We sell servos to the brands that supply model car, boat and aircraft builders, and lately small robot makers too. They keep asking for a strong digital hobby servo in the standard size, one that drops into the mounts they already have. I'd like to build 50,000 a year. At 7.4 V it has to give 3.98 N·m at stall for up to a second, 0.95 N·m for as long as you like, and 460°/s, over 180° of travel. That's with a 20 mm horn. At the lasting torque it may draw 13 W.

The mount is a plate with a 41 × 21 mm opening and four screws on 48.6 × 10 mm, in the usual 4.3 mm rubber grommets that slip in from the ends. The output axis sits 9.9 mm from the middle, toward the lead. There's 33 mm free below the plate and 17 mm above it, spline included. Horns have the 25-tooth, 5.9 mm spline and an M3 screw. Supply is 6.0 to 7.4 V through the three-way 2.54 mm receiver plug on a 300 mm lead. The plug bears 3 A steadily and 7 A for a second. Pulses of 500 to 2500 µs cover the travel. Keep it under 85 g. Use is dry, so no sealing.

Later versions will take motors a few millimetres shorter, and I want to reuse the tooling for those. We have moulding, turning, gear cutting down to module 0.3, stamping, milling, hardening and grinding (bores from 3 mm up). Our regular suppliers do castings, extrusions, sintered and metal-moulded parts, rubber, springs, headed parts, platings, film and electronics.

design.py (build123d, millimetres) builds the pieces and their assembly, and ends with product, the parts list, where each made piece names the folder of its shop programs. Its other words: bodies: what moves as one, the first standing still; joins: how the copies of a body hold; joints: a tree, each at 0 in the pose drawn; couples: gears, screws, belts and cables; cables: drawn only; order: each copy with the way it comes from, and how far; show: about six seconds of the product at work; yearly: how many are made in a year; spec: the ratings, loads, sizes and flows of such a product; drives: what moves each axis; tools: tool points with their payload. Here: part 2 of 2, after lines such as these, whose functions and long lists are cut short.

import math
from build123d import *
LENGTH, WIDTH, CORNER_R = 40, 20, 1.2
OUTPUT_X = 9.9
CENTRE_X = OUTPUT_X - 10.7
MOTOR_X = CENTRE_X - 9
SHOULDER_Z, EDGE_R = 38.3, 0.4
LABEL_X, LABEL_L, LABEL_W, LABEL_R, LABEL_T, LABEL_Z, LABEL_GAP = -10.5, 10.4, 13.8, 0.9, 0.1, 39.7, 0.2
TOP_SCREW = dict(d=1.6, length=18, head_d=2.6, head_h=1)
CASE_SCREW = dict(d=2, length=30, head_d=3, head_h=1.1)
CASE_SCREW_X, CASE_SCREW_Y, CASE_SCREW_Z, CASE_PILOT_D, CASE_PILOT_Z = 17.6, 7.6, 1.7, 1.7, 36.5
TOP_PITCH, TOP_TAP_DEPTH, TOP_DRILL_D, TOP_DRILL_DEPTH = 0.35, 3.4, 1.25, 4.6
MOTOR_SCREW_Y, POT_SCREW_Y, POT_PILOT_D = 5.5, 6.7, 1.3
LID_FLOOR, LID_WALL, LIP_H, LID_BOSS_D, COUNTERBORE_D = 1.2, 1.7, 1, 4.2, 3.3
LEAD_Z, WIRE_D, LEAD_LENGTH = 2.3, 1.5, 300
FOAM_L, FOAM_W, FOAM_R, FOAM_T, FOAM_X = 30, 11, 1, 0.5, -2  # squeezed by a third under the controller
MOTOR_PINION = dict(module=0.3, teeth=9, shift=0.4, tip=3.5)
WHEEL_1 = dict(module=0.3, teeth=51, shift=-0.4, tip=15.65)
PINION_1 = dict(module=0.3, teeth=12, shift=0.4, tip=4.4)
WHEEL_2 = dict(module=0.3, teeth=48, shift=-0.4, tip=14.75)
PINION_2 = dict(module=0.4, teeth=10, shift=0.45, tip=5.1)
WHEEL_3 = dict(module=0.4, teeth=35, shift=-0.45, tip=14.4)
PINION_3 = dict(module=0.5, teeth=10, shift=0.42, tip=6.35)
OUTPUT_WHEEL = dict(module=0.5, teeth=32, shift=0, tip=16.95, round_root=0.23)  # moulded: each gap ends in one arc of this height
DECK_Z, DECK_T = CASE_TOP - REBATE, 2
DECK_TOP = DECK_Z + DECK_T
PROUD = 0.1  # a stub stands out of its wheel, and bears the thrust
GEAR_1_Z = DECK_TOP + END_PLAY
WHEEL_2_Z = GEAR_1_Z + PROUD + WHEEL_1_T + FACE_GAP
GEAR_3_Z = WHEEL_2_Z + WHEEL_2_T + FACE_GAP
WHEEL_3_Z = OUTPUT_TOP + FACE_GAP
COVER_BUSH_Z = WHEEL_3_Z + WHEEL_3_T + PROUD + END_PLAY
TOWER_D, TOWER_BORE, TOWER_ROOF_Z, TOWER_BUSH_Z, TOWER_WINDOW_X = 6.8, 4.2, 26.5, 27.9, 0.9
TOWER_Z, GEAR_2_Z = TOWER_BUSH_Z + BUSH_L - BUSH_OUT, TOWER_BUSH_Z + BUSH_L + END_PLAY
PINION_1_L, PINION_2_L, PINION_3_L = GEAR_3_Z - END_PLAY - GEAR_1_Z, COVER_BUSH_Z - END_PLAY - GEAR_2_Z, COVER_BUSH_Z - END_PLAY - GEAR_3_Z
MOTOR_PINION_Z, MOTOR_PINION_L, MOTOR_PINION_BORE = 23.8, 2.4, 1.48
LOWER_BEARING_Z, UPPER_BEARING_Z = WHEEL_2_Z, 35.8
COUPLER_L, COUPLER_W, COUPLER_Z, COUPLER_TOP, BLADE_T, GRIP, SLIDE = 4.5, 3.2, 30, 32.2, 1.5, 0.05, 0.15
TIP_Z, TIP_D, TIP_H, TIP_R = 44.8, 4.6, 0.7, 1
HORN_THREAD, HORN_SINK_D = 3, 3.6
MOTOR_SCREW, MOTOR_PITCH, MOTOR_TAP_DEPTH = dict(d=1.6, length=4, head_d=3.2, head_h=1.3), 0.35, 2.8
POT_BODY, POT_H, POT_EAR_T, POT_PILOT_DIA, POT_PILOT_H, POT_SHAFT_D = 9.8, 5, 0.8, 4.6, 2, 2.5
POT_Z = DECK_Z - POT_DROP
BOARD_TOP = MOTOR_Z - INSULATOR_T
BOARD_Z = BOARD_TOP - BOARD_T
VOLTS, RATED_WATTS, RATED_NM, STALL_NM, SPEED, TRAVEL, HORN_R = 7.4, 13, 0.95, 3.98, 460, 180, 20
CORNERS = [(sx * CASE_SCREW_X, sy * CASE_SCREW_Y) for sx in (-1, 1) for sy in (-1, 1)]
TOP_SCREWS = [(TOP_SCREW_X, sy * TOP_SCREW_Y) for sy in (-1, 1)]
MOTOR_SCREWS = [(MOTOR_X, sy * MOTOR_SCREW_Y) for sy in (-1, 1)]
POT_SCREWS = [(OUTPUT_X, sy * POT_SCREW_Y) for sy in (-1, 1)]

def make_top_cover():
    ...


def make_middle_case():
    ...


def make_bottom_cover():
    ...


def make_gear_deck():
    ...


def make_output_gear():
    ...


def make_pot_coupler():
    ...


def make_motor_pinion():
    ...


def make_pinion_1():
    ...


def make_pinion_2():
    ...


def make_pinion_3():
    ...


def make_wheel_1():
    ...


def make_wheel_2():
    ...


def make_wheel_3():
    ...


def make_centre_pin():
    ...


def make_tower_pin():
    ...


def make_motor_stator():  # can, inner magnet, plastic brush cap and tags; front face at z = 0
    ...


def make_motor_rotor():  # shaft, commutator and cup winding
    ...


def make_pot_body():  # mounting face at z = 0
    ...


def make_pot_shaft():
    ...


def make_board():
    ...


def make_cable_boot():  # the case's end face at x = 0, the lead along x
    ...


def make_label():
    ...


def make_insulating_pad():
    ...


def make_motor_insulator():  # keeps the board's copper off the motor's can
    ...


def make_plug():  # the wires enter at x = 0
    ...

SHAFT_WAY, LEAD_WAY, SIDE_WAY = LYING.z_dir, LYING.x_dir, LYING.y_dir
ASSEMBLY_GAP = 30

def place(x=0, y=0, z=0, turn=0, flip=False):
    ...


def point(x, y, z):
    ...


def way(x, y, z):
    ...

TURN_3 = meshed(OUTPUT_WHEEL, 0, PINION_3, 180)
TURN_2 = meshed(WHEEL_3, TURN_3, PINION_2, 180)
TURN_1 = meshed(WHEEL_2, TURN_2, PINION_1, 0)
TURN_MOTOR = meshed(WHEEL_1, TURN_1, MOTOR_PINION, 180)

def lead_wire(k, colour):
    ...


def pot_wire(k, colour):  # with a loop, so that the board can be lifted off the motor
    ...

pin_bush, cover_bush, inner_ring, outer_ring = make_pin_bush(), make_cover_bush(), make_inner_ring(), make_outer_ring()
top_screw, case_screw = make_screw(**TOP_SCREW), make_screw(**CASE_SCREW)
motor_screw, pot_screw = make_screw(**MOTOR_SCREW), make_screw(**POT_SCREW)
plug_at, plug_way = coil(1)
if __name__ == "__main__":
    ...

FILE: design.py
    assembly = Compound(children=[
        place() * make_middle_case(),  # Middle case-1
        place() * make_top_cover(),  # Top cover-1
        place() * make_bottom_cover(),  # Bottom cover-1
        place() * make_gear_deck(),  # Gear deck-1
        place(OUTPUT_X) * make_output_gear(),  # Output gear-1
        place(OUTPUT_X, 0, COUPLER_Z) * make_pot_coupler(),  # Potentiometer coupler-1
        place(CENTRE_X, 0, GEAR_3_Z + PINION_3_L, TURN_3, flip=True) * make_pinion_3(),  # Third pinion-1
        place(CENTRE_X, 0, WHEEL_3_Z, TURN_3) * make_wheel_3(),  # Third wheel-1
        place(MOTOR_X, 0, GEAR_2_Z, TURN_2) * make_pinion_2(),  # Second pinion-1
        place(MOTOR_X, 0, WHEEL_2_Z, TURN_2) * make_wheel_2(),  # Second wheel-1
        place(CENTRE_X, 0, GEAR_1_Z, TURN_1) * make_pinion_1(),  # First pinion-1
        place(CENTRE_X, 0, GEAR_1_Z + PROUD, TURN_1) * make_wheel_1(),  # First wheel-1
        place(MOTOR_X, 0, MOTOR_PINION_Z, TURN_MOTOR) * make_motor_pinion(),  # Motor pinion-1
        place(CENTRE_X, 0, DECK_Z) * make_centre_pin(),  # Centre pin-1
        place(MOTOR_X, 0, TOWER_BUSH_Z) * make_tower_pin(),  # Tower pin-1
        *[place(x, 0, z) * pin_bush for x, z in ((CENTRE_X, DECK_Z), (MOTOR_X, TOWER_BUSH_Z))],  # Pin bush
        *[place(x, 0, COVER_BUSH_Z) * cover_bush for x in (CENTRE_X, MOTOR_X)],  # Cover bush
        place(OUTPUT_X, 0, UPPER_BEARING_Z) * inner_ring,  # Upper bearing inner-1
        place(OUTPUT_X, 0, UPPER_BEARING_Z) * outer_ring,  # Upper bearing outer-1
        place(OUTPUT_X, 0, LOWER_BEARING_Z) * inner_ring,  # Lower bearing inner-1
        place(OUTPUT_X, 0, LOWER_BEARING_Z) * outer_ring,  # Lower bearing outer-1
        place(MOTOR_X, 0, DECK_Z) * make_motor_stator(),  # Motor stator-1
        place(MOTOR_X, 0, DECK_Z) * make_motor_rotor(),  # Motor rotor-1
        place(OUTPUT_X, 0, POT_Z) * make_pot_body(),  # Potentiometer-1
        place(OUTPUT_X, 0, POT_Z) * make_pot_shaft(),  # Potentiometer shaft-1
        place(MOTOR_X, 0, BOARD_TOP) * make_motor_insulator(),  # Motor insulator-1
        place(0, 0, BOARD_Z) * make_board(),  # Board-1
        place(FOAM_X, 0, LID_FLOOR) * make_insulating_pad(),  # Insulating pad-1
        place(LENGTH / 2, 0, LEAD_Z) * make_cable_boot(),  # Cable boot-1
        place(LABEL_X, 0, LABEL_Z) * make_label(),  # Label-1
        Location(Plane(plug_at, x_dir=plug_way, z_dir=Vector(plug_way).cross(SIDE_WAY))) * make_plug(),  # Plug-1
        *[place(x, y, SHOULDER_Z, 30) * top_screw for x, y in TOP_SCREWS],  # Top screw
        *[place(x, y, CASE_SCREW_Z, flip=True) * case_screw for x, y in CORNERS],  # Case screw
        *[place(x, y, DECK_TOP) * motor_screw for x, y in MOTOR_SCREWS],  # Motor screw
        *[place(x, y, POT_Z - POT_EAR_T, flip=True) * pot_screw for x, y in POT_SCREWS],  # Potentiometer screw
    ])


def put(*copies, side=1, travel=ASSEMBLY_GAP):
    """A step of assembly along the shaft: from the spline's side (1) or from below (-1)."""
    return {"put": list(copies), "from": way(0, 0, side), "travel": travel}


def compound_gear(name, side):
    return {"group": f"{name.lower()} gear", "steps": [{"put": [f"{name} wheel-1"]}, put(f"{name} pinion-1", side=side)]}


def hinge(name, x, z):
    return {"name": name, "type": "hinge", "on": "case", "moves": name, "at": point(x, 0, z), "axis": way(0, 0, 1)}


def mesh(follows, drive, large, small, between):
    return {"follows": follows, "drive": drive, "ratio": -large["teeth"] / small["teeth"], "between": between}


def male(screw, pitch):
    return [{"male": True, "d": screw["d"], "pitch": pitch, "from": [0, 0, 0], "to": [0, 0, -screw["length"]]}]


MOTOR = "coreless DC motor 17 x 18 mm, 7.4 V 12 W, 21300 rpm"
POT = "servo potentiometer 5 kOhm linear, 220 degrees"
# Static rating 440 N. A stall's tooth force puts 400 N on the lower bearing and 130 N on the upper; a 20 mm horn adds up to 150 and 350 N
BALL_BEARING = "open ball bearing 618/6, 6 x 13 x 3.5"
WHITE = "#e4e4ec plastic"

product = {
    "name": "Coreless digital servo, 40 kg cm",
    "yearly": 50000,
    "pieces": {
        "Middle case": {"folder": "middle_case", "material": "aluminium 6063-T6", "finish": "#c07a22 anodised aluminium",
                        "threads": [{"male": False, "d": TOP_SCREW["d"], "pitch": TOP_PITCH, "from": [x, y, DECK_Z], "to": [x, y, DECK_Z - TOP_TAP_DEPTH]} for x, y in TOP_SCREWS]},
        "Top cover": {"folder": "top_cover", "material": "PA6-GF30", "finish": WHITE},
        "Bottom cover": {"folder": "bottom_cover", "material": "PA6", "finish": WHITE},
        "Gear deck": {"folder": "gear_deck", "material": "PA6-GF30", "finish": "black plastic"},
        "Output gear": {"folder": "output_gear", "material": "case-hardening steel 16MnCr5", "finish": "brass"},
        "Third pinion": {"folder": "third_pinion", "material": "case-hardening steel 16MnCr5", "finish": "steel"},
        "Third wheel": {"folder": "third_wheel", "material": "case-hardening steel 16MnCr5", "finish": "steel"},
        "Second pinion": {"folder": "second_pinion", "material": "case-hardening steel 16MnCr5", "finish": "steel"},
        "Second wheel": {"folder": "second_wheel", "material": "case-hardening steel 16MnCr5", "finish": "steel"},
        "First pinion": {"folder": "first_pinion", "material": "case-hardening steel 16MnCr5", "finish": "steel"},
        "First wheel": {"folder": "first_wheel", "material": "alloy steel 42CrMo4", "finish": "steel"},
        "Motor pinion": {"folder": "motor_pinion", "material": "alloy steel 42CrMo4", "finish": "steel"},
        "Centre pin": {"folder": "centre_pin", "material": "bearing steel 100Cr6", "finish": "steel"},
        "Tower pin": {"folder": "tower_pin", "material": "bearing steel 100Cr6", "finish": "steel"},
        "Pin bush": {"folder": "pin_bush", "material": "brass C360", "finish": "brass"},
        "Cover bush": {"folder": "cover_bush", "material": "brass C360", "finish": "brass"},
        "Potentiometer coupler": {"folder": "pot_coupler", "material": "acetal (POM)", "finish": "white plastic"},
        "Motor insulator": {"folder": "motor_insulator", "material": "PET", "finish": "white plastic"},
        "Board": {"folder": "board", "material": "FR4", "finish": "red"},
        "Insulating pad": {"folder": "insulating_pad", "material": "foam", "finish": "black foam"},
        "Cable boot": {"folder": "cable_boot", "material": "silicone", "finish": "black rubber"},
        "Label": {"folder": "label", "material": "PET", "finish": "#b5525a plastic"},
        "Upper bearing inner": {"bought": BALL_BEARING, "material": "bearing steel 100Cr6", "finish": "steel", "grams": 0.5},
        "Upper bearing outer": {"bought": BALL_BEARING, "material": "bearing steel 100Cr6", "finish": "steel", "grams": 1.4},
        "Lower bearing inner": {"bought": BALL_BEARING, "material": "bearing steel 100Cr6", "finish": "steel", "grams": 0.5},
        "Lower bearing outer": {"bought": BALL_BEARING, "material": "bearing steel 100Cr6", "finish": "steel", "grams": 1.4},
        "Motor stator": {"bought": MOTOR, "finish": "zinc steel", "grams": 20,
                         "threads": [{"male": False, "d": MOTOR_SCREW["d"], "pitch": MOTOR_PITCH, "from": [0, sy * MOTOR_SCREW_Y, 0], "to": [0, sy * MOTOR_SCREW_Y, -MOTOR_TAP_DEPTH]} for sy in (-1, 1)]},
        "Motor rotor": {"bought": MOTOR, "finish": "copper", "grams": 3},
        "Potentiometer": {"bought": POT, "finish": "dark green plastic", "grams": 1.2},
        "Potentiometer shaft": {"bought": POT, "finish": "steel", "grams": 0.4},
        "Plug": {"bought": "JR servo plug for the 7.4 V DC supply and the pulse, 3 contacts at 2.54 mm, 3 A lasting and 7 A for a second, on a 300 mm 22 AWG lead", "finish": "black plastic", "grams": 0.7},  # housing and contacts; the lead's 5 g are left out
        "Top screw": {"bought": "small-head cross-recess pan screw M1.6x18 with locking patch", "finish": "chrome", "material": "steel", "threads": male(TOP_SCREW, TOP_PITCH)},
        "Case screw": {"bought": "small-head cross-recess thread-forming screw 2x30", "finish": "chrome", "material": "steel", "threads": male(CASE_SCREW, -0.6)},
        "Motor screw": {"bought": "ISO7045 M1.6x4"},  # set with thread-locker
        "Potentiometer screw": {"bought": "TAPPING 1.7x5"},
    },
    "bodies": {
        "case": ["Middle case-1"],
        "output": ["Output gear-1", "Potentiometer coupler-1", "Potentiometer shaft-1", "Upper bearing inner-1", "Lower bearing outer-1"],
        "third gear": ["Third pinion-1", "Third wheel-1"],
        "second gear": ["Second pinion-1", "Second wheel-1"],
        "first gear": ["First pinion-1", "First wheel-1"],
        "rotor": ["Motor rotor-1", "Motor pinion-1"],
    },
    "joins": [
        *[[f"{name} wheel-1", f"{name} pinion-1", "press"] for name in ("First", "Second", "Third")],
        ["Motor pinion-1", "Motor rotor-1", "press"],
        ["Potentiometer coupler-1", "Output gear-1", "press"],
        ["Potentiometer shaft-1", "Potentiometer coupler-1", "press"],
        ["Lower bearing outer-1", "Output gear-1", "press"],
        ["Upper bearing outer-1", "Top cover-1", "press"],
        *[[f"Pin bush-{n}", "Gear deck-1", "press"] for n in (1, 2)],
        *[[f"Cover bush-{n}", "Top cover-1", "press"] for n in (1, 2)],
        ["Board-1", "Motor stator-1", "solder"],
        # Insulator, pad and label are self-adhesive
        ["Motor insulator-1", "Motor stator-1", "glue"],
        ["Insulating pad-1", "Bottom cover-1", "glue"],
        ["Label-1", "Top cover-1", "glue"],
    ],
    "joints": [
        {**hinge("output", OUTPUT_X, UPPER_BEARING_Z), "range": [-TRAVEL / 2, TRAVEL / 2]},  # the controller's; the lug meets its posts at STOP_ANGLE
        hinge("third gear", CENTRE_X, GEAR_3_Z + PINION_3_L / 2),
        hinge("second gear", MOTOR_X, GEAR_2_Z + PINION_2_L / 2),
        hinge("first gear", CENTRE_X, GEAR_1_Z + PINION_1_L / 2),
        hinge("rotor", MOTOR_X, DECK_Z),
    ],
    "couples": [  # teeth and pins run in grease, which is no piece here
        mesh("third gear", "output", OUTPUT_WHEEL, PINION_3, ["Third pinion-1", "Output gear-1"]),
        mesh("second gear", "third gear", WHEEL_3, PINION_2, ["Second pinion-1", "Third wheel-1"]),
        mesh("first gear", "second gear", WHEEL_2, PINION_1, ["First pinion-1", "Second wheel-1"]),
        mesh("rotor", "first gear", WHEEL_1, MOTOR_PINION, ["Motor pinion-1", "First wheel-1"]),
    ],
    "drives": [{"joint": "output", "by": ["Motor stator-1", "Motor rotor-1"], "rated": RATED_NM, "peak": STALL_NM, "speed": SPEED, "brake": False}],
    "tools": [{"on": "Output gear-1", "at": point(OUTPUT_X + HORN_R, 0, TIP_Z), "payload_kg": 4.8}],  # the end of the user's horn, which is no piece here
    # Supply: 6.0 to 7.4 V from the receiver through plug and lead (red, brown) to J1; 1.7 A at the rated torque, 7 A at most.
    # Logic rail: 5 V, 10 mA, from the regulator U2 to the controller U1 and the potentiometer.
    # Motor: H-bridge Q1 to Q4 (35 A) with the gate driver U3; its two tags are soldered into the board at M1. It drives or shorts the motor.
    # Current: the shunt R9 to U1's converter. U1 holds it to 7 A by pulsing the bridge at 20 kHz (8.2 A fully on). After one second above 3 A, U1 cuts it back to 1.7 A, and it stops the motor when its own sensor reads 85 C.
    # Potentiometer: three wires to RV1, the wiper to U1's converter. No holding brake, fan, fuse or stop button.
    # Pulse: 3.3 to 5 V on the orange wire to J1, through Q5 to U1.
    # U1 is programmed through TP1; its program is left out
    "cables": [lead_wire(1, "#6b3038"), lead_wire(0, "#b0282f"), lead_wire(-1, "#c9702f"), pot_wire(-1, "red"), pot_wire(0, "white"), pot_wire(1, "black")],
    "order": [
        compound_gear("First", 1),
        compound_gear("Second", 1),
        compound_gear("Third", -1),
        {"group": "motor", "steps": [{"put": ["Motor stator-1", "Motor rotor-1"]}, put("Motor pinion-1"), put("Motor insulator-1", side=-1)]},
        {"group": "deck", "steps": [
            {"put": ["Gear deck-1"]},
            put("Pin bush-1", "Pin bush-2"),
            {"put": ["@first gear"], "from": way(0, 1, 0), "travel": ASSEMBLY_GAP},
            put("Centre pin-1", "Tower pin-1"),
            put("@motor", side=-1),
            put("Motor screw-1", "Motor screw-2"),
            put("Potentiometer-1", "Potentiometer shaft-1", side=-1),
            put("Potentiometer screw-1", "Potentiometer screw-2", side=-1)]},
        {"group": "output", "steps": [{"put": ["Output gear-1"]}, put("Potentiometer coupler-1", side=-1), put("Lower bearing outer-1", "Lower bearing inner-1", side=-1)]},
        {"group": "top", "steps": [{"put": ["Top cover-1"]}, put("Cover bush-1", "Cover bush-2", side=-1), put("Upper bearing outer-1", "Upper bearing inner-1", side=-1)]},
        {"group": "bottom", "steps": [{"put": ["Bottom cover-1"]}, put("Insulating pad-1")]},
        {"put": ["Middle case-1"]},
        put("@deck"),
        put("@second gear"),
        put("@output"),
        put("@third gear"),
        put("@top"),
        put("Top screw-1", "Top screw-2"),
        put("Board-1", side=-1),
        # Boot and plug come on the lead, which is soldered to the board
        put("Cable boot-1", side=-1),
        {"put": ["Plug-1"], "from": way(0, 1, 0), "travel": ASSEMBLY_GAP},
        put("@bottom", side=-1),
        put(*[f"Case screw-{n}" for n in (1, 2, 3, 4)], side=-1, travel=CASE_SCREW["length"] + 5),
        put("Label-1"),
    ],
    "show": [{"move": {"output": 90}, "seconds": 1.2}, {"move": {"output": -90}, "seconds": 2}, {"move": {"output": 45}, "seconds": 1.5}, {"move": {"output": 0}, "seconds": 1}],
    "spec": {"grams": 76, "mates": [["Output gear-1", f"M{HORN_THREAD}"]], "volts": VOLTS, "watts": RATED_WATTS, "loads": [{"joint": "output", "newton_metres": STALL_NM}]},
}
